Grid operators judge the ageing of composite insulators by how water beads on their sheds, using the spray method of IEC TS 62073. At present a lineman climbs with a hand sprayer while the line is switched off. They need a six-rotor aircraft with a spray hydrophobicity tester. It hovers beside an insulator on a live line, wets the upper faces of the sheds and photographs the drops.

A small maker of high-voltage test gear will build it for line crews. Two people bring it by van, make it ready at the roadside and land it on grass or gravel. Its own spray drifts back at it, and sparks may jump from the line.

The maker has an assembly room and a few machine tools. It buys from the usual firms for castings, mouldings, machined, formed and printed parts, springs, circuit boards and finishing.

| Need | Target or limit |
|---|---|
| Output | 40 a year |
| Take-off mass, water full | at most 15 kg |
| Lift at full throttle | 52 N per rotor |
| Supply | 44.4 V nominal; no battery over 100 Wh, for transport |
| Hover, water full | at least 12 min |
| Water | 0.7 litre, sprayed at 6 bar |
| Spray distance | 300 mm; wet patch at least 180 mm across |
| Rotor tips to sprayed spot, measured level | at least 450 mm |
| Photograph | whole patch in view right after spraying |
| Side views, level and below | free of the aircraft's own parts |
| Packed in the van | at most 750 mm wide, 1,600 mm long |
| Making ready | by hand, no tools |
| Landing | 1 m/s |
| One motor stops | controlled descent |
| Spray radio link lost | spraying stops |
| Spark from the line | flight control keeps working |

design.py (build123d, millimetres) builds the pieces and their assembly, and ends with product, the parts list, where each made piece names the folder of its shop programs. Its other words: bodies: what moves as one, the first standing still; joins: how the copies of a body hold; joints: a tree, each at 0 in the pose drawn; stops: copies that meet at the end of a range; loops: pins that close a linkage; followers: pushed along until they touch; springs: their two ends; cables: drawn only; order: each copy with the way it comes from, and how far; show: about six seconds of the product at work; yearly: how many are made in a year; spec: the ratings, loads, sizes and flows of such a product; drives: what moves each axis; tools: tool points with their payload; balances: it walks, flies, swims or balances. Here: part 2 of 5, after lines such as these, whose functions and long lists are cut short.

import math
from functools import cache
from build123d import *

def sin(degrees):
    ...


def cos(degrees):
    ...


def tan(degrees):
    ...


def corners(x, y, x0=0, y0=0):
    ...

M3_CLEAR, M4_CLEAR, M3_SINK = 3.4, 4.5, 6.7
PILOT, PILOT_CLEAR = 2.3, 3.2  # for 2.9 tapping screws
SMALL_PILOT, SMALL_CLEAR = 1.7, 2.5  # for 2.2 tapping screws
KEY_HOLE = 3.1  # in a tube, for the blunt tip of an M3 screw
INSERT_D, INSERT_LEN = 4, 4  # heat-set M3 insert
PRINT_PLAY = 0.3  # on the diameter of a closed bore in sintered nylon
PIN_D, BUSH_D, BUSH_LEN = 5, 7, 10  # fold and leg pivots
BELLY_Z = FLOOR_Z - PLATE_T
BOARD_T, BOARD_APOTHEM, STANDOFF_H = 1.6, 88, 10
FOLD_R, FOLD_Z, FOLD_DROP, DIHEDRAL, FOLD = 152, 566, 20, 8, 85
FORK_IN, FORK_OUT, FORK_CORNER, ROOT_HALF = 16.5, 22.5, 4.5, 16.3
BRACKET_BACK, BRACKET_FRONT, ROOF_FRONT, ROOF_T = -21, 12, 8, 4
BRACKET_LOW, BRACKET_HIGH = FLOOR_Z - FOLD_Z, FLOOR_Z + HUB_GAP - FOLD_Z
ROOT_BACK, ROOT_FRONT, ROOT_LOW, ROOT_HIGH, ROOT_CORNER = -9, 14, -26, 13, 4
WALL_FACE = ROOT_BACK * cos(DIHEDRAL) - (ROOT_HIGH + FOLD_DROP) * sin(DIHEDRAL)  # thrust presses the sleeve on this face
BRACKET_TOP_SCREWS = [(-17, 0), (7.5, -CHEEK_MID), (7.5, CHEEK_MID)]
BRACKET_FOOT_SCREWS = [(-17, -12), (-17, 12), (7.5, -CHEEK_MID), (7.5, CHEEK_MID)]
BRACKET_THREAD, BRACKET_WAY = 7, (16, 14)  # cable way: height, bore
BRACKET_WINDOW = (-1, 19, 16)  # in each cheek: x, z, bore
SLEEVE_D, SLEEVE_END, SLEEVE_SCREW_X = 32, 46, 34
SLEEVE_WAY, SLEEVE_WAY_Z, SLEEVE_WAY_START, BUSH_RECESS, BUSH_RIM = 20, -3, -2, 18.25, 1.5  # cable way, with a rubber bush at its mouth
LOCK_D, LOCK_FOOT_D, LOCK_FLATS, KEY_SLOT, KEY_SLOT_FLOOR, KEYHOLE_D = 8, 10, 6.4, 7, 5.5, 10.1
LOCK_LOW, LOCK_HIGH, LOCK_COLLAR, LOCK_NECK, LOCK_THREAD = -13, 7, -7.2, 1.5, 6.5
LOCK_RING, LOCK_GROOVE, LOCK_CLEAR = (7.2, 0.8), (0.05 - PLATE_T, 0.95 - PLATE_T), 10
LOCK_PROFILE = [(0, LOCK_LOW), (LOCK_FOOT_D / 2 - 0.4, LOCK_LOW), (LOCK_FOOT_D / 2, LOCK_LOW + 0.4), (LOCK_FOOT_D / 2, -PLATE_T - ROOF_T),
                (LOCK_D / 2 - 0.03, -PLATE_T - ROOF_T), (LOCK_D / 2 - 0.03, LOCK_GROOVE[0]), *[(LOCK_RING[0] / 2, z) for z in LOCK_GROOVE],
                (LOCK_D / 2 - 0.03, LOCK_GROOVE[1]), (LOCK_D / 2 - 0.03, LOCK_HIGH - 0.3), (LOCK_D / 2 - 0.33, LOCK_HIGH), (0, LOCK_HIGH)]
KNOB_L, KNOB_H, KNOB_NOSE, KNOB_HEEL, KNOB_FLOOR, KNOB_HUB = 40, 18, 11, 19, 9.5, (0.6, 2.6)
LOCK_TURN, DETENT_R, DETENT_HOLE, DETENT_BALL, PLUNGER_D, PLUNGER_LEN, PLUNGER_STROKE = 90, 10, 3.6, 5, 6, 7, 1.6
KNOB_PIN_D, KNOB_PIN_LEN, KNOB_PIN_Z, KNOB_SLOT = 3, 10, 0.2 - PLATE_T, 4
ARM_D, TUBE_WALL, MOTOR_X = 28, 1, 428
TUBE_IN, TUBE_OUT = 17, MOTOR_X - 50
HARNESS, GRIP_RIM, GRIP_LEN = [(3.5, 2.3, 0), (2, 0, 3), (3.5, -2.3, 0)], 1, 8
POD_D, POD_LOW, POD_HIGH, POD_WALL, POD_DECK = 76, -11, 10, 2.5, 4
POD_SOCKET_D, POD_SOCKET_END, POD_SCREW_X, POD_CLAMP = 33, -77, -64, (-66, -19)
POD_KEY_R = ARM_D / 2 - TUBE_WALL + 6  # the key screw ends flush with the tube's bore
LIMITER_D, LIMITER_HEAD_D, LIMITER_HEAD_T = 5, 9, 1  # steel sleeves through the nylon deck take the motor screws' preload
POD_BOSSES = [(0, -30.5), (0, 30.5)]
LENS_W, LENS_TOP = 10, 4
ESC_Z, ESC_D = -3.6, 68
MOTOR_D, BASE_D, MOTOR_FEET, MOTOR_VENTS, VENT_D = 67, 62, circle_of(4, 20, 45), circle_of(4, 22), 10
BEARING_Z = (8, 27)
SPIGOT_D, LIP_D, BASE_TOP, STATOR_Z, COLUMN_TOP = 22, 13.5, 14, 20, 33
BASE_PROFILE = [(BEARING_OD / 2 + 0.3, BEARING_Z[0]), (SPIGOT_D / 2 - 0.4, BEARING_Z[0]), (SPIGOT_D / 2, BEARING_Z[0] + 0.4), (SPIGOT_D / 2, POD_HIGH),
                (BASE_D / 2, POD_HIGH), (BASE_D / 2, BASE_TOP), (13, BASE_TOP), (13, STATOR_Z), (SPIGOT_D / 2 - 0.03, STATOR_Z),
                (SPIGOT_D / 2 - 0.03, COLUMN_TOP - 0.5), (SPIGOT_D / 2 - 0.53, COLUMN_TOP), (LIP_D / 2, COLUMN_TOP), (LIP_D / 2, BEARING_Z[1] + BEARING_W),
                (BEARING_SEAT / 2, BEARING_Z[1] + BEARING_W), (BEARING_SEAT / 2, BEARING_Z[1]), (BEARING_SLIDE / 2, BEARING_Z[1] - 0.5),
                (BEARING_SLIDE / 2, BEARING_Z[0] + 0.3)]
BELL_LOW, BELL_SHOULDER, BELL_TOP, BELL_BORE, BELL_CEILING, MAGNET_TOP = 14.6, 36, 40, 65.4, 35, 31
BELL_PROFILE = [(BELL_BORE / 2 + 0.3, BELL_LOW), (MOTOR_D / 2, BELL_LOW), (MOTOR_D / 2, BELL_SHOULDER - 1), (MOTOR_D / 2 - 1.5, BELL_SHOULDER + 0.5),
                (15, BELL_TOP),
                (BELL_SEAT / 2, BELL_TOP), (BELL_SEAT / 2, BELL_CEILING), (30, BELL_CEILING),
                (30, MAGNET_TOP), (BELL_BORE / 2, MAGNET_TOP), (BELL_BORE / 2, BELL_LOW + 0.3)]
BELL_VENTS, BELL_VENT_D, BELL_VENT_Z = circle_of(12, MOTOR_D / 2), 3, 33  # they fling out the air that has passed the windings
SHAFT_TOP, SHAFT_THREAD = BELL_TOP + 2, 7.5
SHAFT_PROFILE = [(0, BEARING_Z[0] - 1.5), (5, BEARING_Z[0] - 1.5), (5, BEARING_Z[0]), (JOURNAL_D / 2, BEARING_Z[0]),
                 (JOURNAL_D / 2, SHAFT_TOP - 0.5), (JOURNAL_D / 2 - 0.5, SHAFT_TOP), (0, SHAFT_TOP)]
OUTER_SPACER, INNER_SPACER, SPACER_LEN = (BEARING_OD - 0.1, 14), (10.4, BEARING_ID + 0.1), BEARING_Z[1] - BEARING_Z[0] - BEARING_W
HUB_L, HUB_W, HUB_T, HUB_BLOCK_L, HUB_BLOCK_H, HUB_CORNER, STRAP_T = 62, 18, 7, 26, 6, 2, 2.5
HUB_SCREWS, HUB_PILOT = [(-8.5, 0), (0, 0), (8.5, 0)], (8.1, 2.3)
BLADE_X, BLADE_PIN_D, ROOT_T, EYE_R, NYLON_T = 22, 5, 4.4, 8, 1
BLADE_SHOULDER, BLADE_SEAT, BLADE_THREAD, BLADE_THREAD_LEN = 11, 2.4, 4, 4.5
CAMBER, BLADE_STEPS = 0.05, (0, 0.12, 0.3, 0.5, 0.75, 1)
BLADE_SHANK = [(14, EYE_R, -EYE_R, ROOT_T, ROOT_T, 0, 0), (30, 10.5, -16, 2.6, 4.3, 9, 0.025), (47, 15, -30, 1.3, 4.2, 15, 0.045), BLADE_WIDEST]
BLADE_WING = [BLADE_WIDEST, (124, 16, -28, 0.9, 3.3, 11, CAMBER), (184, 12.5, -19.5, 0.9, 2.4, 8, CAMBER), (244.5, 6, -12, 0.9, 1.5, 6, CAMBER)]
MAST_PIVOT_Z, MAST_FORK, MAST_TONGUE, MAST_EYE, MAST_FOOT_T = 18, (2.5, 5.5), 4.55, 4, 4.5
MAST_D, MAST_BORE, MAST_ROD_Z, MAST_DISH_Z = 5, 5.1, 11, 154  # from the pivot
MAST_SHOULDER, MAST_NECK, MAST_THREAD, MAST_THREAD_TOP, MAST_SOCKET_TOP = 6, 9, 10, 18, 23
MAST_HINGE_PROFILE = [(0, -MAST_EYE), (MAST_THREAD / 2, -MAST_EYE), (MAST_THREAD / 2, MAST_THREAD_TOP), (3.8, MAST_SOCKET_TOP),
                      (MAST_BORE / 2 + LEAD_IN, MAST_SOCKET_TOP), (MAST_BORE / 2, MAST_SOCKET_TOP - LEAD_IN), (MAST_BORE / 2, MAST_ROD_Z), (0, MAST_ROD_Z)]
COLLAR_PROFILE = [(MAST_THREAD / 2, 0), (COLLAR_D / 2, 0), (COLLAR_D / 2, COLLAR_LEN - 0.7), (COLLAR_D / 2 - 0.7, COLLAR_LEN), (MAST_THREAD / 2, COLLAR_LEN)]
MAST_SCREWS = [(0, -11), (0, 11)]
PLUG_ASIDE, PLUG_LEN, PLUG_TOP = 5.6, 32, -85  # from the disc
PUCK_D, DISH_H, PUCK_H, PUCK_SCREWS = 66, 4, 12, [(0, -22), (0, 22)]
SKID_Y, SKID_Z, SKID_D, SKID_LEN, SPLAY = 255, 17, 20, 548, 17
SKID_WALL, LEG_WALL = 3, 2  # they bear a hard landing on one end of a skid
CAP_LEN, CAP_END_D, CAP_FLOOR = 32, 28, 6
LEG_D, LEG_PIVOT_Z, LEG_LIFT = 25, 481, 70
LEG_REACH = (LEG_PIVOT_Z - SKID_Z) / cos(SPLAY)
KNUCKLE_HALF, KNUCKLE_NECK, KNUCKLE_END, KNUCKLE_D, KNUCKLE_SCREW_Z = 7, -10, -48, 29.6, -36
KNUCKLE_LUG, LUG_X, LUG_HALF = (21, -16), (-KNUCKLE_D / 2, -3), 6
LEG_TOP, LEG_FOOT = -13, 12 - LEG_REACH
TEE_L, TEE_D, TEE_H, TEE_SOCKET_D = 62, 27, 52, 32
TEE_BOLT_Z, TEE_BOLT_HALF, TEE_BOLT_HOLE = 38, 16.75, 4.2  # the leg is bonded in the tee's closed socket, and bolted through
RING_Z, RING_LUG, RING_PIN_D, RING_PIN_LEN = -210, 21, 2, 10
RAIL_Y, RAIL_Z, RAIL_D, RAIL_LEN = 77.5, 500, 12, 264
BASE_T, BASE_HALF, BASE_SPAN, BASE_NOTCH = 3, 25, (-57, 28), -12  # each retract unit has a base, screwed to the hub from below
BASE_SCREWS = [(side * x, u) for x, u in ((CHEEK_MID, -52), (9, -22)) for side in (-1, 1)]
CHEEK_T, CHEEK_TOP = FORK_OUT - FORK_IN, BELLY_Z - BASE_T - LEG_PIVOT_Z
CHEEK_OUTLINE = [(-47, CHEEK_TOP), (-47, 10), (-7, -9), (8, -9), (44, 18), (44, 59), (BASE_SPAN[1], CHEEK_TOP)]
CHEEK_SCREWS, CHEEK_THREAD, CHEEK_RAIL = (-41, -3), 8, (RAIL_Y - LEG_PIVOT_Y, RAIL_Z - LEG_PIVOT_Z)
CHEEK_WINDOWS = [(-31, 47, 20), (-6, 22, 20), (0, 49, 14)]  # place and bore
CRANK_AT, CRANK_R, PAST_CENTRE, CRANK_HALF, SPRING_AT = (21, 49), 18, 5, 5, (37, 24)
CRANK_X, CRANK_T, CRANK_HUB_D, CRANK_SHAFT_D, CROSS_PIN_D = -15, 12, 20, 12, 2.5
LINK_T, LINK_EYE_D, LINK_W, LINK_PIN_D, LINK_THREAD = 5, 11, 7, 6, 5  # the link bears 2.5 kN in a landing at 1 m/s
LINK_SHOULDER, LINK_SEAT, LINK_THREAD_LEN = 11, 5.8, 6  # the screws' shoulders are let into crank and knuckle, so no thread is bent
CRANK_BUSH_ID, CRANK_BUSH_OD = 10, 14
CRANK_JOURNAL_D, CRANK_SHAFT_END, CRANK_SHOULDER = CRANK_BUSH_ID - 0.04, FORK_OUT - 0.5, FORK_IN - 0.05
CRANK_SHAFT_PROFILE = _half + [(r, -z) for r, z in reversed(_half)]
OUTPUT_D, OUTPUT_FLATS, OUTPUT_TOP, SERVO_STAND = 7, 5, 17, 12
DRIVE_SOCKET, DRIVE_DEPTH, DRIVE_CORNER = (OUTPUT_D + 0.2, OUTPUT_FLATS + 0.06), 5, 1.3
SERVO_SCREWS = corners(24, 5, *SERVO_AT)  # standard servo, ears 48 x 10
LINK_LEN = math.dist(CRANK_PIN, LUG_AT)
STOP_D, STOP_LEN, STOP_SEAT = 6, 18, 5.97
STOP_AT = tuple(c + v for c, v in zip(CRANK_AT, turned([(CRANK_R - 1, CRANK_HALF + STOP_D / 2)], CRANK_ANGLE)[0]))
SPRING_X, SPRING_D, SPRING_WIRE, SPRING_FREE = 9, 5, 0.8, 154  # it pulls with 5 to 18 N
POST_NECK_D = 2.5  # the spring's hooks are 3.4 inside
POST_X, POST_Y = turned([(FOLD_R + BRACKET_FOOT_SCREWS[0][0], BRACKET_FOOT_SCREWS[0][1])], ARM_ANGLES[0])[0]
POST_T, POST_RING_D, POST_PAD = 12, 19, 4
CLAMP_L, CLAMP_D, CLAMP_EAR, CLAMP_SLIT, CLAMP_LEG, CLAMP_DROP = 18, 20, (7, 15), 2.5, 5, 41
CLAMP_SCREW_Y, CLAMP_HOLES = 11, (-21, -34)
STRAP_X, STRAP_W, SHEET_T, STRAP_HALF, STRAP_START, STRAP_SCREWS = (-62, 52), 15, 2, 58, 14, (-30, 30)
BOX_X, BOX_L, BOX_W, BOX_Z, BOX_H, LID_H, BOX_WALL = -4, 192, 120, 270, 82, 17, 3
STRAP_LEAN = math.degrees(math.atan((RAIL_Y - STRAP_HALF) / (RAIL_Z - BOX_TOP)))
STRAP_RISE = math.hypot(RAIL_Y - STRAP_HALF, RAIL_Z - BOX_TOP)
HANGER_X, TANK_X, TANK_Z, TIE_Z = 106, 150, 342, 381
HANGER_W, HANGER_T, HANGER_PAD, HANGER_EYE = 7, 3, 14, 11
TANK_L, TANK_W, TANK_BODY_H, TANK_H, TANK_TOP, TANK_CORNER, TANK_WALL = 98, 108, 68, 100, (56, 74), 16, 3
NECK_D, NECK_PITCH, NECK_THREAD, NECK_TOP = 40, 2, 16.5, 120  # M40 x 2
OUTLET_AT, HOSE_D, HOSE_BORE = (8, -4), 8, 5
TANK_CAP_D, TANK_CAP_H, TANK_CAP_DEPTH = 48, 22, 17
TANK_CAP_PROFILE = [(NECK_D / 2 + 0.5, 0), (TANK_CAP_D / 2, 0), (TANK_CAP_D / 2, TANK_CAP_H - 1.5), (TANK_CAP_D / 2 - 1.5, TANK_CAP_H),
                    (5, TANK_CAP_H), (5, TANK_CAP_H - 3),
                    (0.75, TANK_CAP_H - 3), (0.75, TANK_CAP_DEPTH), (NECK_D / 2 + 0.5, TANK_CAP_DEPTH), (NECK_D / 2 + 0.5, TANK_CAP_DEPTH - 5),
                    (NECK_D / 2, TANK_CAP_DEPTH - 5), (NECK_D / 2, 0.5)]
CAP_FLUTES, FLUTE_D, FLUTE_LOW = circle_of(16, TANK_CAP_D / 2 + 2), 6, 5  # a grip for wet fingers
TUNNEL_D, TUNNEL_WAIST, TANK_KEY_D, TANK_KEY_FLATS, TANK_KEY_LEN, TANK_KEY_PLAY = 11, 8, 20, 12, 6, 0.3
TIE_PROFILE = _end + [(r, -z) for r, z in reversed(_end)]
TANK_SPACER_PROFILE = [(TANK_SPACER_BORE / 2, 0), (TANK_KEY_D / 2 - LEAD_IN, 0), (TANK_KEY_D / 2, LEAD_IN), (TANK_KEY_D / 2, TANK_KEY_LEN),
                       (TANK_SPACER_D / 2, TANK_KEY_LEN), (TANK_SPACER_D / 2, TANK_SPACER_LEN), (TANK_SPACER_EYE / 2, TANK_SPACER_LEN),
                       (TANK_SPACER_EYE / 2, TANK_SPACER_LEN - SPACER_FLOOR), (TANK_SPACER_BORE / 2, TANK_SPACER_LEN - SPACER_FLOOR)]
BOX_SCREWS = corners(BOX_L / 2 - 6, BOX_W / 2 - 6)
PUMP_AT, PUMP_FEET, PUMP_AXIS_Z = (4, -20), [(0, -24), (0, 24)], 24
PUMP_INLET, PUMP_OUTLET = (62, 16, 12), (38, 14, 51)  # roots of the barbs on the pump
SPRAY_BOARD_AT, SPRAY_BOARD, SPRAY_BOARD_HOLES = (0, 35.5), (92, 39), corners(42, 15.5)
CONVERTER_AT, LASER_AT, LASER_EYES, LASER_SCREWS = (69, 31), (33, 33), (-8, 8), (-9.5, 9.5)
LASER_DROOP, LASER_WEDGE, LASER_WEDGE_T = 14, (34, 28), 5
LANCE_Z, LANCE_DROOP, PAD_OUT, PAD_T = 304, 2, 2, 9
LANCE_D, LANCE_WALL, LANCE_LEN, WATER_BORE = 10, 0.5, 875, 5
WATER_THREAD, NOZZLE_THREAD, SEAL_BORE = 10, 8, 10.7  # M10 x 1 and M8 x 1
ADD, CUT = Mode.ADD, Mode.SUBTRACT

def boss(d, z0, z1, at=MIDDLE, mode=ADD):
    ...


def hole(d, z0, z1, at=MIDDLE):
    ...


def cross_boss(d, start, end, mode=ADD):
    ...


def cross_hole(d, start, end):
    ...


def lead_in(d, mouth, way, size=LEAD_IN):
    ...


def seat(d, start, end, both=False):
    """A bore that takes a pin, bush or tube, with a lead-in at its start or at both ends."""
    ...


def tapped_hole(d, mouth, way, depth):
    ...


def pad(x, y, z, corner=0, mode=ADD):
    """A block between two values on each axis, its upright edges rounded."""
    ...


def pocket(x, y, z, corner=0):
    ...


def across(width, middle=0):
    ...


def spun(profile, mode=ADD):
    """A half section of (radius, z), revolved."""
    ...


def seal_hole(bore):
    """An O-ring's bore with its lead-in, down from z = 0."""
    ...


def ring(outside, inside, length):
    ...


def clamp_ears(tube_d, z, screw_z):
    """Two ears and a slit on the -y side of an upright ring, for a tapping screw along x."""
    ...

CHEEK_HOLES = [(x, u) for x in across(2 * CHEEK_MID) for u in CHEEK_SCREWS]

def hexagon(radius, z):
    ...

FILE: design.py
# ================================================================ arms
def make_arm_bracket():
    # Fork between the plates: thrust presses the sleeve on its back wall, and the lock shaft runs in its roof
    roof = BRACKET_HIGH - ROOF_T
    with BuildPart() as p:
        pad((BRACKET_BACK, BRACKET_FRONT), across(2 * FORK_OUT), (BRACKET_LOW, BRACKET_HIGH))
        with BuildSketch(Plane.YZ.offset(WALL_FACE)):
            with Locations((0, roof - 30)):
                RectangleRounded(2 * FORK_IN, 60, FORK_CORNER)
        extrude(amount=BRACKET_FRONT - WALL_FACE, mode=CUT)
        pocket((ROOF_FRONT, BRACKET_FRONT), across(2 * FORK_IN), (0, BRACKET_HIGH))
        seat(BRACKET_WAY[1], (BRACKET_BACK, 0, BRACKET_WAY[0]), (0, 0, BRACKET_WAY[0]))
        seat(PIN_D, (0, FORK_OUT, 0), (0, -FORK_OUT, 0))
        x, z, d = BRACKET_WINDOW
        cross_hole(d, (x, -FORK_OUT, z), (x, FORK_OUT, z))
        hole(LOCK_D, roof, BRACKET_HIGH)
        for x, y in BRACKET_TOP_SCREWS:
            tapped_hole(3, (x, y, BRACKET_HIGH), (0, 0, -1), BRACKET_THREAD)
        for x, y in BRACKET_FOOT_SCREWS:
            tapped_hole(3, (x, y, BRACKET_LOW), (0, 0, 1), BRACKET_THREAD)
    return p.part


def make_harness_bush():
    r, wall = BRACKET_WAY[1] / 2, WALL_FACE - BRACKET_BACK
    with BuildPart() as p:
        spun([(r - 1.5, -BUSH_RIM), (r + 2, -BUSH_RIM), (r + 2, 0), (r + 0.1, 0), (r + 0.1, wall - 0.5), (r - 1.5, wall - 0.2)])
    return p.part


def harness_grip(d, rim_d, rim, length):
    """A split rubber plug that closes on the three cores of the harness."""
    with BuildPart() as p:
        spun([(0, -rim), (rim_d / 2, -rim), (rim_d / 2, 0), (d / 2 + 0.1, 0), (d / 2 + 0.1, length - 0.5), (d / 2 - 0.4, length), (0, length)])
        for core, y, z in HARNESS:
            hole(core, -rim, length, [(y, z)])
    return p.part


def on_lock_axis(height):
    """The point of the sleeve that lies so far plumb above the fold pin."""
    return height * sin(DIHEDRAL), 0, height * cos(DIHEDRAL) - FOLD_DROP


def make_arm_sleeve():
    with BuildPart() as p:
        with BuildSketch(Plane.YZ.offset(ROOT_BACK)):
            with Locations((0, (ROOT_LOW + ROOT_HIGH) / 2)):
                RectangleRounded(2 * ROOT_HALF, ROOT_HIGH - ROOT_LOW, ROOT_CORNER)
        extrude(amount=ROOT_FRONT - ROOT_BACK)
        cross_boss(SLEEVE_D, (ROOT_FRONT, 0, 0), (SLEEVE_END, 0, 0))
        seat(ARM_D + 0.1, (SLEEVE_END, 0, 0), (TUBE_IN, 0, 0))
        for d, start, end in ((SLEEVE_WAY, SLEEVE_WAY_START, TUBE_IN), (BRACKET_WAY[1], ROOT_BACK, TUBE_IN), (BUSH_RECESS, ROOT_BACK, ROOT_BACK + BUSH_RIM)):
            cross_hole(d, (start, 0, SLEEVE_WAY_Z), (end, 0, SLEEVE_WAY_Z))
        seat(BUSH_D, (0, -ROOT_HALF, -FOLD_DROP), (0, ROOT_HALF, -FOLD_DROP), both=True)
        cross_hole(KEYHOLE_D, on_lock_axis(24), on_lock_axis(36))
        with BuildSketch(Plane.YZ.offset(ROOT_BACK)):
            with Locations((0, KEY_SLOT_FLOOR + 10)):
                RectangleRounded(KEY_SLOT, 20, 2)
        extrude(amount=on_lock_axis(31)[0] - ROOT_BACK, mode=CUT)
        cross_hole(3, (SLEEVE_SCREW_X, 0, 0), (SLEEVE_SCREW_X, 0, -SLEEVE_D / 2))
    return p.part


def make_lock_shaft():
    # Its flatted foot stands across the keyhole of the sleeve; a quarter turn lets it pass the slot
    with BuildPart() as p:
        spun(LOCK_PROFILE)
        for side in (-1, 1):
            for z in ((LOCK_LOW, LOCK_COLLAR), (LOCK_NECK, LOCK_HIGH)):
                pocket((side * LOCK_FLATS / 2, side * LOCK_FOOT_D), across(2 * LOCK_FOOT_D), z)
        tapped_hole(3, (0, 0, LOCK_HIGH), (0, 0, -1), LOCK_THREAD)
    return p.part


def make_lock_knob():
    end, (low, high) = KNOB_L / 2, KNOB_HUB
    with BuildPart() as p:
        with BuildSketch(Plane.XY.offset(high)) as plan:
            Polygon((-end, -KNOB_NOSE / 2), (end, -KNOB_HEEL / 2), (end, KNOB_HEEL / 2), (-end, KNOB_NOSE / 2), align=None)
            fillet(plan.vertices(), 4)
        extrude(amount=KNOB_H - high)
        fillet(p.edges().group_by(Axis.Z)[-1], 2)
        boss(14, low, high)
        boss(PLUNGER_D + 3, low, high, [(DETENT_R, 0)])
        boss(KNOB_PIN_D + 4, low, high, [(-DETENT_R, 0)])
        with BuildSketch(Plane.XY.offset(KNOB_FLOOR)) as groove:
            Polygon((3 - end, -1.8), (end - 3, -5), (end - 3, 5), (3 - end, 1.8), align=None)
            fillet(groove.vertices(), 1.5)
        extrude(amount=KNOB_H, mode=CUT)
        with BuildSketch(Plane.XY.offset(LOCK_NECK)):
            Circle((LOCK_D + PRINT_PLAY) / 2)
            Rectangle(LOCK_FLATS + PRINT_PLAY, 2 * LOCK_D, mode=Mode.INTERSECT)
        extrude(amount=LOCK_HIGH - LOCK_NECK, mode=CUT)
        seat(LOCK_D + PRINT_PLAY, (0, 0, low), (0, 0, LOCK_NECK))
        hole(M3_CLEAR, 0, KNOB_FLOOR)
        seat(PLUNGER_D + 0.2, (DETENT_R, 0, low), (DETENT_R, 0, low + PLUNGER_LEN))
        seat(KNOB_PIN_D + 0.2, (-DETENT_R, 0, low), (-DETENT_R, 0, KNOB_PIN_Z + KNOB_PIN_LEN))
    return p.part


def make_lock_ring():
    bore, wire = LOCK_RING
    with BuildPart() as p:
        Torus((bore + wire) / 2, wire / 2)
        pocket((0, bore), across(1), across(2 * wire))
    return p.part


def make_detent_plunger():
    r = DETENT_BALL / 2
    with BuildPart() as p:
        spun([(r - 0.15, 0), (PLUNGER_D / 2, 0), (PLUNGER_D / 2, PLUNGER_LEN), (0, PLUNGER_LEN), (0, PLUNGER_LEN - 1), (r + 0.05, PLUNGER_LEN - 1),
              (r + 0.05, 0.6)])
    return p.part


def make_detent_ball():
    with BuildPart() as p:
        Sphere(DETENT_BALL / 2)
    return p.part


ARM_TUBE_HOLES = (SLEEVE_SCREW_X - TUBE_IN, MOTOR_X + POD_SCREW_X - TUBE_IN)


def make_arm_tube():
    with BuildPart() as p:
        with BuildSketch(Plane.YZ):
            Circle(ARM_D / 2)
            Circle(ARM_D / 2 - TUBE_WALL, mode=CUT)
        extrude(amount=TUBE_OUT - TUBE_IN)
        hole(KEY_HOLE, -ARM_D, 0, [(ARM_TUBE_HOLES[0], 0)])
        cross_hole(KEY_HOLE, (ARM_TUBE_HOLES[1], 0, 0), (ARM_TUBE_HOLES[1], ARM_D, 0))
    return p.part


def make_arm_clip():
    with BuildPart() as p:
        boss(ARM_D + 6, -4, 4)
        clamp_ears(ARM_D, (-4, 4), 0)
    return p.part


def make_motor_mount():
    stop, (clamp_x, clamp_z), deck = TUBE_OUT + GRIP_RIM - MOTOR_X, POD_CLAMP, POD_HIGH - POD_DECK
    with BuildPart() as p:
        boss(POD_D, POD_LOW, POD_HIGH)
        chamfer(p.edges().group_by(Axis.Z)[-1], 2)
        with BuildSketch(Plane.YZ.offset(stop)):
            Circle(POD_SOCKET_D / 2)
        with BuildSketch(Plane.YZ.offset(-POD_D / 2 + 6)):
            with Locations((0, -1)):
                Ellipse(POD_SOCKET_D / 2, 8.5)
        loft()
        cross_boss(POD_SOCKET_D, (POD_SOCKET_END, 0, 0), (stop, 0, 0))
        with BuildSketch(Plane.XZ) as lug:
            Polygon((POD_SOCKET_END + 1, -10), (POD_SOCKET_END + 3, clamp_z - 4), (clamp_x + 7, clamp_z - 4), (stop - 1, -10), align=None)
            fillet(lug.vertices().group_by(Axis.Y)[0], 3)
        extrude(amount=8, both=True)
        cross_boss(8, (POD_SCREW_X, 0, 0), (POD_SCREW_X, POD_KEY_R, 0))
        seat(POD_D - 2 * POD_WALL, (0, 0, POD_LOW), (0, 0, deck))
        seat(ARM_D + 0.1, (POD_SOCKET_END, 0, 0), (stop, 0, 0))
        cross_hole(11, (stop, 0, 0), (-POD_D / 2 + 8, 0, 0))
        # Slit clamp, and the screw that clocks the mount on its tube
        pocket((POD_SOCKET_END, stop - 1), across(1.5), (clamp_z - 5, 0))
        cross_hole(6.2, (clamp_x, -9, clamp_z), (clamp_x, -5, clamp_z))
        cross_hole(PILOT_CLEAR, (clamp_x, -5, clamp_z), (clamp_x, 0, clamp_z))
        cross_hole(PILOT, (clamp_x, 0, clamp_z), (clamp_x, 8, clamp_z))
        cross_hole(M3_CLEAR, (POD_SCREW_X, 0, 0), (POD_SCREW_X, POD_KEY_R, 0))
        cross_hole(INSERT_D, (POD_SCREW_X, POD_KEY_R - INSERT_LEN, 0), (POD_SCREW_X, POD_KEY_R, 0))
        # Deck for the motor, a collar that lines the way of the phase leads, bosses for the controller, notch for the lens
        seat(SPIGOT_D + PRINT_PLAY, (0, 0, POD_HIGH), (0, 0, BEARING_Z[0]))
        hole(LIP_D, deck, POD_HIGH)
        hole(LIMITER_D + PRINT_PLAY, deck, POD_HIGH, MOTOR_FEET)
        hole(VENT_D, deck, POD_HIGH, MOTOR_VENTS[1:])
        boss(VENT_D - 0.4, POD_HIGH, BASE_TOP + 0.5, MOTOR_VENTS[:1])
        hole(VENT_D - 2.6, deck, BASE_TOP + 0.5, MOTOR_VENTS[:1])
        boss(6.6, ESC_Z + BOARD_T, deck, POD_BOSSES)
        hole(PILOT, ESC_Z, deck + 1, POD_BOSSES)
        pocket((POD_D / 2 - 4, POD_D / 2), across(LENS_W + 0.1), (POD_LOW, LENS_TOP))
    return p.part


def make_motor_sleeve():
    with BuildPart() as p:
        boss(LIMITER_HEAD_D, -LIMITER_HEAD_T, 0)
        boss(LIMITER_D, 0, POD_DECK)
        hole(3.2, -LIMITER_HEAD_T, POD_DECK)
    return p.part


def make_mount_lid():
    with BuildPart() as p:
        boss(POD_D - 2 * POD_WALL - 0.4, POD_LOW, POD_LOW + 2)
        boss(9, POD_LOW + 2, ESC_Z, POD_BOSSES)
        hole(6.2, POD_LOW, POD_LOW + 3.5, POD_BOSSES)
        hole(PILOT_CLEAR, POD_LOW, ESC_Z, POD_BOSSES)
        with BuildSketch(Plane.XY.offset(POD_LOW)):
            with GridLocations(7, 0, 7, 1):
                SlotOverall(38, 3, rotation=90)
        extrude(amount=2, mode=CUT)
    return p.part


def make_lamp_lens():
    with BuildPart() as p:
        boss(POD_D + 0.6, POD_LOW, LENS_TOP)
        hole(POD_D - 2 * POD_WALL, POD_LOW, LENS_TOP)
        pad((0, POD_D), across(LENS_W), (POD_LOW, LENS_TOP), mode=Mode.INTERSECT)
    return p.part


def make_speed_controller():
    # Board with six transistors below; capacitors, processor and lamp above
    with BuildPart() as p:
        boss(ESC_D, 0, BOARD_T)
        hole(PILOT_CLEAR, 0, BOARD_T, POD_BOSSES)
        for x in (-13, 0, 13):
            for y in (-9, 9):
                pad(across(10, x), across(11, y), (-2.3, 0))
        for y in (-17, 17):
            cross_boss(7, (-9, y, BOARD_T + 3.3), (9, y, BOARD_T + 3.3))
        pad(across(9, 10), across(9), (BOARD_T, BOARD_T + 1.4))
        pad(across(4, 30), across(5), (BOARD_T, BOARD_T + 2))
    return p.part


def make_motor_base():
    # Column for the stator, bored for two 688 bearings; air and phase leads pass the four vents
    with BuildPart() as p:
        spun(BASE_PROFILE)
        hole(3, POD_HIGH, BASE_TOP, MOTOR_FEET)
        hole(VENT_D, POD_HIGH, BASE_TOP, MOTOR_VENTS)
    return p.part


def make_stator():
    # 60 x 10 laminations with eighteen wound teeth
    with BuildPart() as p:
        with BuildSketch(Plane.XY.offset(STATOR_Z)):
            Circle(17)
            with PolarLocations(22, 18):
                Rectangle(14, 3)
            with PolarLocations(29, 18):
                Rectangle(1.6, 8)
            Circle(SPIGOT_D / 2, mode=CUT)
        extrude(amount=10)
        with BuildSketch(Plane.XY.offset(STATOR_Z - 2.5)):
            with PolarLocations(23.3, 18):
                Rectangle(9, 6)
        extrude(amount=15)
    return p.part


def make_magnet_ring():
    # Steel yoke with twenty-four magnets
    with BuildPart() as p:
        boss(BELL_BORE - 0.1, STATOR_Z - 1, MAGNET_TOP)
        hole(60.8, STATOR_Z - 1, MAGNET_TOP)
        with BuildSketch(Plane.XY.offset(STATOR_Z - 1)):
            with PolarLocations(30.4, 24):
                Rectangle(2, 1.5)
        extrude(amount=MAGNET_TOP, mode=CUT)
    return p.part


def make_motor_bell():
    with BuildPart() as p:
        spun(BELL_PROFILE)
        hole(3, BELL_CEILING, BELL_TOP, HUB_SCREWS[::2])
        for x, y in BELL_VENTS:
            cross_hole(BELL_VENT_D, (0, 0, BELL_VENT_Z), (x, y, BELL_VENT_Z))
    return p.part


def make_motor_shaft():
    with BuildPart() as p:
        spun(SHAFT_PROFILE)
        tapped_hole(3, (0, 0, SHAFT_TOP), (0, 0, -1), SHAFT_THREAD)
    return p.part


def make_bearing_spacer():
    return ring(*OUTER_SPACER, SPACER_LEN)


def make_shaft_spacer():
    return ring(*INNER_SPACER, SPACER_LEN)


BLADE_PIVOTS = [(BLADE_X, 0), (-BLADE_X, 0)]


def make_blade_hub():
    with BuildPart() as p:
        with BuildSketch():
            SlotOverall(HUB_L, HUB_W)
        extrude(amount=HUB_T)
        pad(across(HUB_BLOCK_L), across(HUB_W), (HUB_T, HUB_T + HUB_BLOCK_H), HUB_CORNER)
        hole(M3_CLEAR, 0, HUB_T + HUB_BLOCK_H, HUB_SCREWS)
        seat(HUB_PILOT[0], (0, 0, 0), (0, 0, HUB_PILOT[1]))
        hole(BLADE_THREAD, 0, HUB_T, BLADE_PIVOTS)
        hole(BLADE_PIN_D, HUB_T - BLADE_SEAT, HUB_T, BLADE_PIVOTS)
    return p.part


def make_hub_strap():
    with BuildPart() as p:
        with BuildSketch():
            SlotOverall(HUB_L - 2, HUB_W - 2)
        extrude(amount=STRAP_T)
        hole(M3_CLEAR, 0, STRAP_T, HUB_SCREWS)
        hole(BLADE_PIN_D, 0, STRAP_T, BLADE_PIVOTS)
    return p.part


def blade_point(row, f, side=0):
    """A point of a section, a part f of the chord back: on the camber line, or with side 1 or -1 on the upper or lower face."""
    _, lead, trail, edge, middle, angle, camber = row
    y, thickness = lead + (trail - lead) * f, edge + (middle - edge) * math.sin(math.pi * f ** 0.65)
    return y, y * tan(angle) + 4 * camber * (lead - trail) * f * (1 - f) + side * thickness / 2


def blade_section(row):
    """A cambered aerofoil, thickest a third of the way back."""
    with BuildSketch(Plane.YZ.offset(row[0])) as section:
        with BuildLine():
            Spline([blade_point(row, f, 1) for f in BLADE_STEPS])
            Line(blade_point(row, 1, 1), blade_point(row, 1, -1))
            Spline([blade_point(row, f, -1) for f in reversed(BLADE_STEPS)])
            Line(blade_point(row, 0, -1), blade_point(row, 0, 1))
        make_face()
    return section.sketch


@cache
def make_blade_ccw():
    with BuildPart() as p:
        for rows in (BLADE_SHANK, BLADE_WING):
            loft([blade_section(row) for row in rows])
        pad((0, BLADE_SHANK[0][0]), across(2 * EYE_R), across(ROOT_T))
        boss(2 * EYE_R, *across(ROOT_T))
        hole(BLADE_PIN_D + 0.1, *across(ROOT_T))
    return p.part


def make_blade_cw():
    with BuildPart() as p:
        add(mirror(make_blade_ccw(), Plane.XZ, mode=Mode.PRIVATE))
    return p.part


# ================================================================ masts
def make_mast_foot():
    (inside, outside), top = MAST_FORK, MAST_PIVOT_Z + MAST_SHOULDER
    with BuildPart() as p:
        with BuildSketch():
            SlotOverall(30, 13, rotation=90)
        extrude(amount=MAST_FOOT_T)
        pad(across(12), across(2 * outside), (MAST_FOOT_T, top))
        # The tongue stops on the back wall and on the floor, which are relieved round its nose
        pocket((-MAST_EYE, 7), across(2 * inside), (MAST_PIVOT_Z - MAST_EYE, top))
        cross_hole(2 * MAST_EYE + 2 * PRINT_PLAY, (0, -inside, MAST_PIVOT_Z), (0, inside, MAST_PIVOT_Z))
        # One cheek stands free, so the lock nut sets the friction
        pocket((-7, 7), (inside - 0.8, inside), (MAST_FOOT_T + 1.5, top))
        cross_hole(3.2, (0, -outside, MAST_PIVOT_Z), (0, outside, MAST_PIVOT_Z))
        hole(M3_CLEAR, 0, MAST_FOOT_T, MAST_SCREWS)
    return p.part


def make_mast_hinge():
    y = (-MAST_FORK[0], MAST_TONGUE - MAST_FORK[0])
    with BuildPart() as p:
        spun(MAST_HINGE_PROFILE)
        pocket(across(MAST_THREAD + 1), across(MAST_THREAD + 1), (-MAST_EYE, MAST_NECK))
        pad(across(2 * MAST_EYE), y, (0, MAST_NECK))
        cross_boss(2 * MAST_EYE, (0, y[0], 0), (0, y[1], 0))
        seat(3.2, (0, y[0], 0), (0, y[1], 0))
    return p.part


def make_mast_collar():
    with BuildPart() as p:
        spun(COLLAR_PROFILE)
    return p.part


def make_mast_rod():
    with BuildPart() as p:
        boss(MAST_D, 0, MAST_DISH_Z - MAST_ROD_Z)
    return p.part


def make_antenna_dish():
    # It is bonded to the erect mast in a jig, with the notch for the lead toward the lance, so that the compass faces ahead
    r, bore = PUCK_D / 2, MAST_D + PRINT_PLAY
    with BuildPart() as p:
        spun([(bore / 2, -10), (4.2, -10), (5, -1), (r - 5, 0), (r, DISH_H - 1), (r, DISH_H), (r - 2, DISH_H), (r - 5.5, 1.6), (0, 1.6),
              (0, 0), (bore / 2, 0)])
        lead_in(bore, (0, 0, -10), (0, 0, 1))
        boss(6, 1.6, DISH_H - 1, PUCK_SCREWS)
        hole(5, -1, 0.5, PUCK_SCREWS)
        hole(SMALL_CLEAR, 0, DISH_H, PUCK_SCREWS)
    return p.part


def make_receiver_plug():
    """Keyed plug and socket in the receiver's lead, taped to the mast."""
    with BuildPart() as p:
        boss(7.5, 0, PLUG_LEN, [(-PLUG_ASIDE, 0)])
        chamfer(p.edges().filter_by(GeomType.CIRCLE), 2.5, 1.2)
        hole(MAST_D + 0.04, 0, PLUG_LEN)
    return p.part


def make_satellite_receiver():
    # Round board with its patch antenna and compass
    with BuildPart() as p:
        boss(54, 0, 1)
        pad(across(25), across(25), (1, 5), 2)
        pad(across(6, -19), across(9), (1, 3.5))
        hole(SMALL_CLEAR, 0, 1, PUCK_SCREWS)
    return p.part


def make_antenna_cap():
    r, top = PUCK_D / 2, PUCK_H - DISH_H
    with BuildPart() as p:
        boss(PUCK_D, 0, top)
        fillet(p.edges().group_by(Axis.Z)[-1], 4)
        spun([(0, 0), (r - 1.8, 0), (r - 1.8, top - 4), (r - 4, top - 1.6), (0, top - 1.6)], CUT)
        boss(5.5, 0, top - 1, PUCK_SCREWS)
        hole(SMALL_PILOT, 0, top - 1.2, PUCK_SCREWS)
        pocket((-r, 3 - r), across(3.6), (0, 3.6))
    return p.part


# ================================================================ landing gear
def make_retract_base():
    with BuildPart() as p:
        pad(across(2 * BASE_HALF), BASE_SPAN, (0, BASE_T), 3)
        pocket(across(2 * FORK_IN - 2), (BASE_NOTCH, BASE_SPAN[1] + 10), (0, BASE_T), 4)
        hole(M3_CLEAR, 0, BASE_T, BASE_SCREWS + CHEEK_HOLES)
        for x, u in CHEEK_HOLES:
            lead_in(M3_CLEAR, (x, u, BASE_T), (0, 0, -1), (M3_SINK - M3_CLEAR) / 2)
    return p.part


def cheek_blank(inner, outer):
    """What both cheeks share; the bush goes in from the face at z = inner."""
    with BuildSketch() as outline:
        Polygon(*CHEEK_OUTLINE, align=None)
        fillet([v for v in outline.vertices() if v.Y < CHEEK_TOP - 1], 7)
    extrude(outline.sketch, CHEEK_T, dir=(0, 0, 1))
    seat(PIN_D, (0, 0, CHEEK_T), (0, 0, 0))
    seat(RAIL_D + 0.1, (*CHEEK_RAIL, CHEEK_T), (*CHEEK_RAIL, 0))
    seat(CRANK_BUSH_OD, (*CRANK_AT, inner), (*CRANK_AT, outer))
    for u, z, d in CHEEK_WINDOWS:
        hole(d, 0, CHEEK_T, [(u, z)])
    for u in CHEEK_SCREWS:
        tapped_hole(3, (u, CHEEK_TOP, CHEEK_T / 2), (0, -1, 0), CHEEK_THREAD)

def make_servo_cheek():
    with BuildPart() as p:
        cheek_blank(CHEEK_T, 0)
        hole(3, 0, CHEEK_T, SERVO_SCREWS)
        hole(STOP_SEAT, 0, CHEEK_T, [STOP_AT])
    return p.part


def make_spring_cheek():
    with BuildPart() as p:
        cheek_blank(0, CHEEK_T)
        hole(4, 0, CHEEK_T, [SPRING_AT])
    return p.part


def make_servo_case():
    """Standard 40 x 20 servo; z = 0 is the face of its ears."""
    with BuildPart() as p:
        pad(across(40), across(20), (-28, 10), 2)
        pad(across(55), across(19), (-2.5, 0), 2)
        hole(M3_CLEAR, -2.5, 0, corners(24, 5))
        hole(OUTPUT_D + 0.1, 2, 10, [(10, 0)])
    return p.part


def make_servo_output():
    with BuildPart() as p:
        boss(OUTPUT_D, 2, OUTPUT_TOP)
        for side in (-1, 1):
            pocket(across(OUTPUT_D), (side * OUTPUT_FLATS / 2, side * OUTPUT_D), (10.5, OUTPUT_TOP))
    return p.part


def make_crank_shaft():
    with BuildPart() as p:
        spun(CRANK_SHAFT_PROFILE)
        pocket(*map(across, DRIVE_SOCKET), (-CRANK_SHAFT_END, DRIVE_DEPTH - CRANK_SHAFT_END), DRIVE_CORNER)
        cross_hole(CROSS_PIN_D, (0, -CRANK_SHAFT_D, CRANK_X + CRANK_T / 2), (0, CRANK_SHAFT_D, CRANK_X + CRANK_T / 2))
    return p.part


def make_crank():
    # With the leg down it lies past centre against the stop pin, so the servo bears no standing torque
    with BuildPart() as p:
        with BuildSketch():
            Circle(CRANK_HUB_D / 2)
            SlotCenterPoint((CRANK_R / 2, 0), (CRANK_R, 0), 2 * CRANK_HALF)
        extrude(amount=CRANK_T)
        seat(CRANK_SHAFT_D, (0, 0, 0), (0, 0, CRANK_T))
        hole(LINK_THREAD, 0, CRANK_T, [(CRANK_R, 0)])
        hole(LINK_PIN_D, CRANK_T - LINK_SEAT, CRANK_T, [(CRANK_R, 0)])
        cross_hole(CROSS_PIN_D, (0, -CRANK_HUB_D, CRANK_T / 2), (0, CRANK_HUB_D, CRANK_T / 2))
    return p.part


def make_retract_link():
    eyes = [(0, 0), (LINK_LEN, 0)]
    with BuildPart() as p:
        pad((0, LINK_LEN), across(LINK_W), (0, LINK_T))
        boss(LINK_EYE_D, 0, LINK_T, eyes)
        for eye in eyes:
            seat(LINK_PIN_D, (*eye, LINK_T), (*eye, 0))
    return p.part


def make_leg_knuckle():
    y, z = KNUCKLE_LUG
    with BuildPart() as p:
        pad(across(2 * ROOT_HALF), across(2 * KNUCKLE_HALF), (KNUCKLE_NECK, KNUCKLE_HALF), 2)
        boss(KNUCKLE_D, KNUCKLE_END, KNUCKLE_NECK)
        pad(across(KNUCKLE_D), (0, KNUCKLE_D / 2), across(2 * LUG_HALF, z))
        pad(LUG_X, (0, y + LUG_HALF - 0.5), across(2 * LUG_HALF, z))
        seat(LEG_D + 0.1, (0, 0, KNUCKLE_END), (0, 0, LEG_TOP))
        seat(BUSH_D, (-ROOT_HALF, 0, 0), (ROOT_HALF, 0, 0), both=True)
        cross_hole(LINK_THREAD, (LUG_X[0], y, z), (LUG_X[1], y, z))
        cross_hole(LINK_PIN_D, (LUG_X[1] - LINK_SEAT, y, z), (LUG_X[1], y, z))
        cross_hole(3, (0, 0, KNUCKLE_SCREW_Z), (0, -KNUCKLE_D, KNUCKLE_SCREW_Z))
    return p.part


LEG_KEY_Z, LEG_BOLT_Z = KNUCKLE_SCREW_Z - LEG_FOOT, TEE_BOLT_Z - LEG_REACH - LEG_FOOT


def make_leg_tube():
    with BuildPart() as p:
        boss(LEG_D, 0, LEG_TOP - LEG_FOOT)
        hole(LEG_D - 2 * LEG_WALL, 0, LEG_TOP - LEG_FOOT)
        cross_hole(KEY_HOLE, (0, 0, LEG_KEY_Z), (0, -LEG_D, LEG_KEY_Z))
        cross_hole(TEE_BOLT_HOLE, (0, -LEG_D, LEG_BOLT_Z), (0, LEG_D, LEG_BOLT_Z))
    return p.part


def make_skid_tube():
    with BuildPart() as p:
        with BuildSketch(Plane.YZ):
            Circle(SKID_D / 2)
            Circle(SKID_D / 2 - SKID_WALL, mode=CUT)
        extrude(amount=SKID_LEN / 2, both=True)
        cross_hole(PILOT, (0, 0, 0), (0, -SKID_D, 0))
    return p.part


def make_skid_tee():
    floor = LEG_FOOT + LEG_REACH
    with BuildPart() as p:
        cross_boss(TEE_D, (-TEE_L / 2, 0, 0), (TEE_L / 2, 0, 0))
        for side in (-1, 1):
            cross_boss(TEE_D + 2.5, (side * (TEE_L / 2 - 5), 0, 0), (side * (TEE_L / 2 - 1), 0, 0))
        spun([(0, 0), (TEE_D / 2 - 0.5, 0), (TEE_SOCKET_D / 2, floor - 2), (TEE_SOCKET_D / 2, TEE_H - 1), (TEE_SOCKET_D / 2 - 1, TEE_H), (0, TEE_H)])
        with BuildSketch(Plane.XZ):
            Polygon((7 - TEE_L / 2, 8), (TEE_L / 2 - 7, 8), (TEE_SOCKET_D / 2 - 3, 26), (3 - TEE_SOCKET_D / 2, 26), align=None)
        extrude(amount=5, both=True)
        cross_boss(8, (0, 0, 0), (0, -TEE_D / 2 - 0.5, 0))
        cross_boss(10, (0, -TEE_BOLT_HALF, TEE_BOLT_Z), (0, TEE_BOLT_HALF, TEE_BOLT_Z))
        seat(LEG_D + PRINT_PLAY, (0, 0, TEE_H), (0, 0, floor))
        cross_hole(TEE_BOLT_HOLE, (0, -TEE_BOLT_HALF, TEE_BOLT_Z), (0, TEE_BOLT_HALF, TEE_BOLT_Z))
        seat(SKID_D + PRINT_PLAY, (-TEE_L / 2, 0, 0), (TEE_L / 2, 0, 0), both=True)
        cross_hole(PILOT_CLEAR, (0, 0, 0), (0, -TEE_D, 0))
    return p.part


def make_skid_cap():
    r, band = CAP_END_D / 2, SKID_Z
    with BuildPart() as p:
        spun([(0, 0), (r - 2, 0), (r, 2), (r, 7), (band - 1, 8), (band, 10), (band, CAP_LEN - 11), (band - 1, CAP_LEN - 9), (r, CAP_LEN - 8),
              (r, CAP_LEN - 1), (r - 1, CAP_LEN),
              (SKID_D / 2 + 0.5, CAP_LEN), (SKID_D / 2 - 0.2, CAP_LEN - 1.5), (SKID_D / 2 - 0.2, CAP_FLOOR), (0, CAP_FLOOR)])
    return p.part


def make_spring_ring():
    # The spring's hook lies on a steel pin in the fork
    x = across(RING_PIN_LEN, SPRING_X)
    with BuildPart() as p:
        boss(LEG_D + 5, -4, 4)
        pad(x, (0, RING_LUG), (-4, 4))
        cross_boss(8, (x[0], RING_LUG, 0), (x[1], RING_LUG, 0))
        pocket(across(SPRING_D + 0.6, SPRING_X), (RING_LUG - 4.5, RING_LUG + 4), (-4, 4))
        cross_hole(RING_PIN_D, (x[0], RING_LUG, 0), (x[1], RING_LUG, 0))
        clamp_ears(LEG_D, (-4, 4), 0)
    return p.part


def make_leg_spring():
    return ring(SPRING_D, SPRING_D - 2 * SPRING_WIRE, SPRING_LEN)


def make_spring_post():
    # Anchor with a neck for the spring's hook
    low, high = across(SPRING_D + 0.4, FORK_IN - SPRING_X)
    with BuildPart() as p:
        spun([(0, -5), (2, -5), (2, low), (POST_NECK_D / 2, low), (POST_NECK_D / 2, high), (2.5, high), (2.5, high + 1.5), (0, high + 1.5)])
        extrude(hexagon(3.5 / cos(30), 0), low)
    return p.part


# ================================================================ payload
def make_payload_rail():
    with BuildPart() as p:
        with BuildSketch(Plane.YZ):
            Circle(RAIL_D / 2)
            Circle(RAIL_D / 2 - TUBE_WALL, mode=CUT)
        extrude(amount=RAIL_LEN / 2, both=True)
        hole(PILOT, -RAIL_D, 0, [(-POST_X, 0), (POST_X, 0)])
    return p.part


def make_rail_plug():
    r = RAIL_D / 2
    with BuildPart() as p:
        spun([(0, -6), (r - TUBE_WALL - 0.4, -6), (r - TUBE_WALL + 0.1, -5), (r - TUBE_WALL + 0.1, 0), (r, 0), (r, 3), (0, 3)])
        fillet(p.edges().group_by(Axis.Z)[-1], 2)
    return p.part


def make_rail_post():
    y, top = POST_Y - RAIL_Y, BELLY_Z - RAIL_Z
    with BuildPart() as p:
        with BuildSketch(Plane.YZ):
            Circle(POST_RING_D / 2)
            Polygon((-5, 0), (5, 0), (y + 14, top), (y - 5, top), (y - 5, top - POST_PAD), (y + 5, top - POST_PAD), align=None)
        extrude(amount=POST_T / 2, both=True)
        boss(8, -POST_RING_D / 2 - 0.5, 0)
        seat(RAIL_D + PRINT_PLAY, (-POST_T / 2, 0, 0), (POST_T / 2, 0, 0), both=True)
        hole(PILOT_CLEAR, -POST_RING_D, 0)
        hole(M3_CLEAR, top - POST_PAD, top, [(0, y)])
    return p.part


def clamp_outline():
    half, top = CLAMP_EAR
    with BuildSketch() as outline:
        Circle(CLAMP_D / 2)
        Polygon((-half, 0), (half, 0), (half, top), (-half, top), align=None)
        Polygon((0, 0), (0, -CLAMP_DROP), (CLAMP_LEG, -CLAMP_DROP), (CLAMP_LEG, 0), align=None)
        fillet([v for v in outline.vertices() if abs(math.hypot(v.X, v.Y) - CLAMP_D / 2) < 0.01 and abs(v.Y) > 1], 3.2)
    return outline.sketch


def make_hanger_clamp():
    half, top = CLAMP_EAR
    with BuildPart() as p:
        extrude(clamp_outline(), CLAMP_L / 2, both=True)
        seat(RAIL_D + 0.03, (0, 0, CLAMP_L / 2), (0, 0, -CLAMP_L / 2), both=True)
        pocket(across(CLAMP_SLIT), (0, top), across(CLAMP_L))
        cross_hole(M3_CLEAR, (0, CLAMP_SCREW_Y, 0), (half, CLAMP_SCREW_Y, 0))
        cross_hole(3, (-half, CLAMP_SCREW_Y, 0), (0, CLAMP_SCREW_Y, 0))
        for y in CLAMP_HOLES:
            cross_hole(M3_CLEAR, (0, y, 0), (CLAMP_LEG, y, 0))
    return p.part


def on_strap(side, below_rail, inward=0):
    """A point of the strap's leg, from the middle of its underside."""
    run = STRAP_RISE + below_rail
    return 0, side * (STRAP_HALF + run * sin(STRAP_LEAN) - inward * cos(STRAP_LEAN)), run * cos(STRAP_LEAN) + inward * sin(STRAP_LEAN)


def make_hanger_strap():
    knee = STRAP_HALF - SHEET_T * tan(45 - STRAP_LEAN / 2)
    with BuildPart() as p:
        with BuildSketch(Plane.YZ) as section:
            Polygon(on_strap(-1, -STRAP_START)[1:], (-STRAP_HALF, 0), (STRAP_HALF, 0), on_strap(1, -STRAP_START)[1:],
                    on_strap(1, -STRAP_START, SHEET_T)[1:], (knee, SHEET_T), (-knee, SHEET_T), on_strap(-1, -STRAP_START, SHEET_T)[1:], align=None)
            fillet([v for v in section.vertices() if abs(v.Y - SHEET_T) < 0.01], SHEET_T)
            fillet(section.vertices().group_by(Axis.Y)[0], 2 * SHEET_T)
        extrude(amount=STRAP_W / 2, both=True)
        hole(M3_CLEAR, 0, SHEET_T, [(0, y) for y in STRAP_SCREWS])
        for side in (-1, 1):
            for below in CLAMP_HOLES:
                cross_hole(M3_CLEAR, on_strap(side, below), on_strap(side, below, SHEET_T))
    return p.part


def make_tank_hanger():
    reach, low, half = TANK_X - HANGER_X, TIE_Z - RAIL_Z, HANGER_W / 2
    with BuildPart() as p:
        with BuildSketch() as outline:
            Polygon((-half, -CLAMP_DROP), (-half, low - half), (reach, low - half), (reach, low + half), (half, low + half), (half, -CLAMP_DROP), align=None)
            fillet([v for v in outline.vertices() if v.X < 0 and v.Y < low], 4 + HANGER_W)
            fillet([v for v in outline.vertices() if abs(v.X - half) < 0.01 and v.Y < low + HANGER_W], 4)
            with Locations((0, -(STRAP_START + CLAMP_DROP + 2) / 2)):
                RectangleRounded(HANGER_PAD, CLAMP_DROP + 2 - STRAP_START, 3)
            with Locations((reach, low)):
                Circle(HANGER_EYE / 2)
        extrude(amount=HANGER_T)
        hole(M4_CLEAR, 0, HANGER_T, [(reach, low)])
        hole(3, 0, HANGER_T, [(0, y) for y in CLAMP_HOLES])
    return p.part


def tank_plan(length, width, z, inset):
    with BuildSketch(Plane.XY.offset(z)) as plan:
        RectangleRounded(length - 2 * inset, width - 2 * inset, TANK_CORNER - inset)
    return plan.sketch


def tank_tunnel(inset):
    """Half of the tunnel with the pocket at its mouth, along +z from the tank's middle; with an inset, the wall round it too."""
    floor = TANK_W / 2 - TANK_KEY_LEN - TANK_KEY_PLAY - inset
    with BuildPart() as p:
        with BuildSketch(Plane.XY.offset(floor)):
            RectangleRounded(TANK_KEY_D + 1 + 2 * inset, TANK_KEY_FLATS + TANK_KEY_PLAY + 2 * inset, 2 + inset)
        extrude(amount=TANK_KEY_LEN + 1 + inset, taper=-1)
        if inset:
            fillet(p.edges().group_by(Axis.Z)[0], inset)
        spun([(0, 0), (TUNNEL_WAIST / 2 + inset, 0), (TUNNEL_D / 2 + inset, floor + inset), (0, floor + inset)])
    return p.part


def tank_body(inset, top):
    """The tank's outside, or with an inset its room, closed at the top of the neck."""
    tunnel = tank_tunnel(inset)
    with BuildPart() as p:
        extrude(tank_plan(TANK_L, TANK_W, inset, inset), TANK_BODY_H - 1.3 * inset)
        fillet(p.edges().group_by(Axis.Z)[0], 10 - inset)
        loft([tank_plan(TANK_L, TANK_W, TANK_BODY_H - 0.3 * inset, inset),
              tank_plan(TANK_TOP[0] + inset, TANK_TOP[1] + inset, TANK_H - inset, inset)], ruled=True)
        fillet([e for e in p.edges() if abs(e.center().Z - TANK_BODY_H + 0.3 * inset) < 0.01 and e.bounding_box().size.Z < 0.01], 16 - inset)
        fillet(p.edges().group_by(Axis.Z)[-1], 8 - inset)
        boss(NECK_D - 2 * inset, TANK_H - 6, top)
        if inset:
            fillet(p.edges().filter_by(GeomType.CIRCLE).filter_by(lambda e: abs(e.radius - NECK_D / 2 + inset) < 0.01).sort_by(Axis.Z)[0], inset - 0.5)
        with Locations(*[Pos(0, 0, TIE_Z - TANK_Z) * Rot(turn, 0, 0) for turn in (90, -90)]):
            add(tunnel, mode=CUT)
    return p.part


def make_tank():
    with BuildPart() as p:
        add(tank_body(0, NECK_TOP))
        add(tank_body(TANK_WALL, NECK_TOP), mode=CUT)
        hole(WATER_THREAD + 0.2, 0, TANK_WALL, [OUTLET_AT])
    return p.part


def make_tank_cap():
    with BuildPart() as p:
        spun(TANK_CAP_PROFILE)
        hole(FLUTE_D, FLUTE_LOW, TANK_CAP_H, CAP_FLUTES)
    return p.part


def make_tank_spacer():
    with BuildPart() as p:
        spun(TANK_SPACER_PROFILE)
        for side in (-1, 1):
            pocket(across(TANK_KEY_D), (side * TANK_KEY_FLATS / 2, side * TANK_KEY_D), (0, TANK_KEY_LEN))
    return p.part


def make_tie_bar():
    with BuildPart() as p:
        spun(TIE_PROFILE)
    return p.part


def make_tank_outlet():
    """Bulkhead barb with a strainer dome, and flats under its nut to hold it by; z = 0 is the face that seals."""
    with BuildPart() as p:
        spun([(1.7, -22), (2.4, -22), (2.9, -19), (2.9, -12), (WATER_THREAD / 2, -12), (WATER_THREAD / 2, 0), (9, 0), (9, 2), (7, 2), (6, 6), (1.7, 6)])
        cross_hole(2, (-8, 0, 3.5), (8, 0, 3.5))
        cross_hole(2, (0, -8, 3.5), (0, 8, 3.5))
        for side in (-1, 1):
            pocket(across(WATER_THREAD), (side * 4, side * WATER_THREAD), (-12, -9.5))
    return p.part


def hose(path):
    with BuildPart() as p:
        with BuildSketch(Plane(path @ 0, z_dir=path % 0)):
            Circle(HOSE_D / 2)
            Circle(HOSE_BORE / 2, mode=CUT)
        sweep(path=path)
    return p.part


def make_feed_hose():
    """From the pump's inlet, out through the box and in a loop up to the tank."""
    x, _, z = (PUMP * Pos(PUMP_INLET)).position
    out, up = TANK_X + OUTLET_AT[0] - x - 1, TANK_Z - 8 - z
    with BuildLine(Plane.XZ) as way:
        Line((0, 0), (32, 0))
        Spline((32, 0), (56, -17), (74, -44), (out - 2, -56), (out + 11, -36), (out + 5, 0), (out, up - 14), tangents=((1, 0), (0, 1)))
        Line((out, up - 14), (out, up))
    return hose(way.wire())


def make_pressure_hose():
    """From the pump's outlet to the valve's inlet."""
    inlet = (PUMP * Pos(PUMP_OUTLET)).inverse() * VALVE * Pos(VALVE_INLET)
    x, _, z = point(inlet, z=-1)
    x1, _, z1 = point(inlet, z=-14)
    with BuildLine(Plane.XZ) as way:
        Line((-1, 0), (-14, 0))
        Spline((-14, 0), (x1, z1), tangents=((-1, 0), (x - x1, z - z1)))
        Line((x1, z1), (x, z))
    return hose(way.wire())


def make_hose_clip():
    with BuildPart() as p:
        boss(HOSE_D + 0.8, 0, 5)
        pad((0, HOSE_D / 2 + 2.6), across(3), (0, 5), 0.8)
        hole(HOSE_D - 0.3, 0, 5)
    return p.part


def barb(root, way):
    cross_boss(5.8, root, Vector(root) + Vector(way) * 12)


def make_pump():
    # Diaphragm pump on its foot: motor, eccentric case and valve head
    (x0, y0, z0), (x1, y1, z1) = PUMP_INLET, PUMP_OUTLET
    with BuildPart() as p:
        pad((-8, 40), across(56), (0, 2), 4)
        pad((24, x0), across(44), (2, PUMP_AXIS_Z + 21), 5)
        cross_boss(36, (-32, 0, PUMP_AXIS_Z), (24, 0, PUMP_AXIS_Z))
        cross_boss(13, (-35, 0, PUMP_AXIS_Z), (-32, 0, PUMP_AXIS_Z))
        pad((x1, x1 + 14), across(12, y1), (PUMP_AXIS_Z, z1 + 6), 2)
        barb(PUMP_INLET, (1, 0, 0))
        barb(PUMP_OUTLET, (-1, 0, 0))
        cross_hole(3.4, (x1 + 5, y0, z0), (x0 + 12, y0, z0))
        cross_hole(3.4, (x1 - 12, y1, z1), (x1 + 9, y1, z1))
        hole(6, z0 - 2, z1 + 2, [(x1 + 7, y1 + 1)])
        hole(PILOT_CLEAR, 0, 2, PUMP_FEET)
    return p.part


VALVE_INLET = (26.5, -6, -26)


def make_solenoid_valve():
    # Normally closed angle valve; z = 0 is the face of its outlet
    x, y, z = VALVE_INLET
    with BuildPart() as p:
        pad((-11, x + 6), (-12, 10), (z, 0), 2)
        cross_boss(24, (6, -12, z / 2), (6, -42, z / 2))
        barb(VALVE_INLET, (0, 0, -1))
        seal_hole(SEAL_BORE)
        hole(WATER_THREAD, -12, 0)
        hole(WATER_BORE, -20, 0)
        cross_hole(4, (0, 0, -17), (x + 1, y, -17))
        hole(3.4, z - 12, -16, [(x, y)])
    return p.part


def make_rangefinder():
    # Laser module with two lenses; z = 0 is its front
    with BuildPart() as p:
        pad(across(34), across(25), (-38, 0), 2)
        boss(10, 0, BOX_WALL, [(x, 0) for x in LASER_EYES])
        hole(2.5, -6, 0, [(0, y) for y in LASER_SCREWS])
    return p.part


def box_wall():
    with BuildSketch() as plan:
        RectangleRounded(BOX_L, BOX_W, 4)
        RectangleRounded(BOX_L - 2 * BOX_WALL, BOX_W - 2 * BOX_WALL, 1, mode=CUT)
        with Locations(*BOX_SCREWS):
            RectangleRounded(10, 10, 3)
    return plan.sketch


LANCE_SEAT = Pos(-BOX_L / 2 - PAD_OUT, 0, LANCE_Z - BOX_Z) * Rot(0, -90 - LANCE_DROOP, 0)
LASER_SEAT = Pos(BOX_WALL + LASER_WEDGE_T - BOX_L / 2, *LASER_AT) * Rot(0, -90 - LASER_DROOP, 0)
PUMP_BOSSES = [(PUMP_AT[0] + x, PUMP_AT[1] + y) for x, y in PUMP_FEET]
SPRAY_BOSSES = [(SPRAY_BOARD_AT[0] + x, SPRAY_BOARD_AT[1] + y) for x, y in SPRAY_BOARD_HOLES]
LID_BOSSES = [(x - BOX_X, y) for x in STRAP_X for y in STRAP_SCREWS]
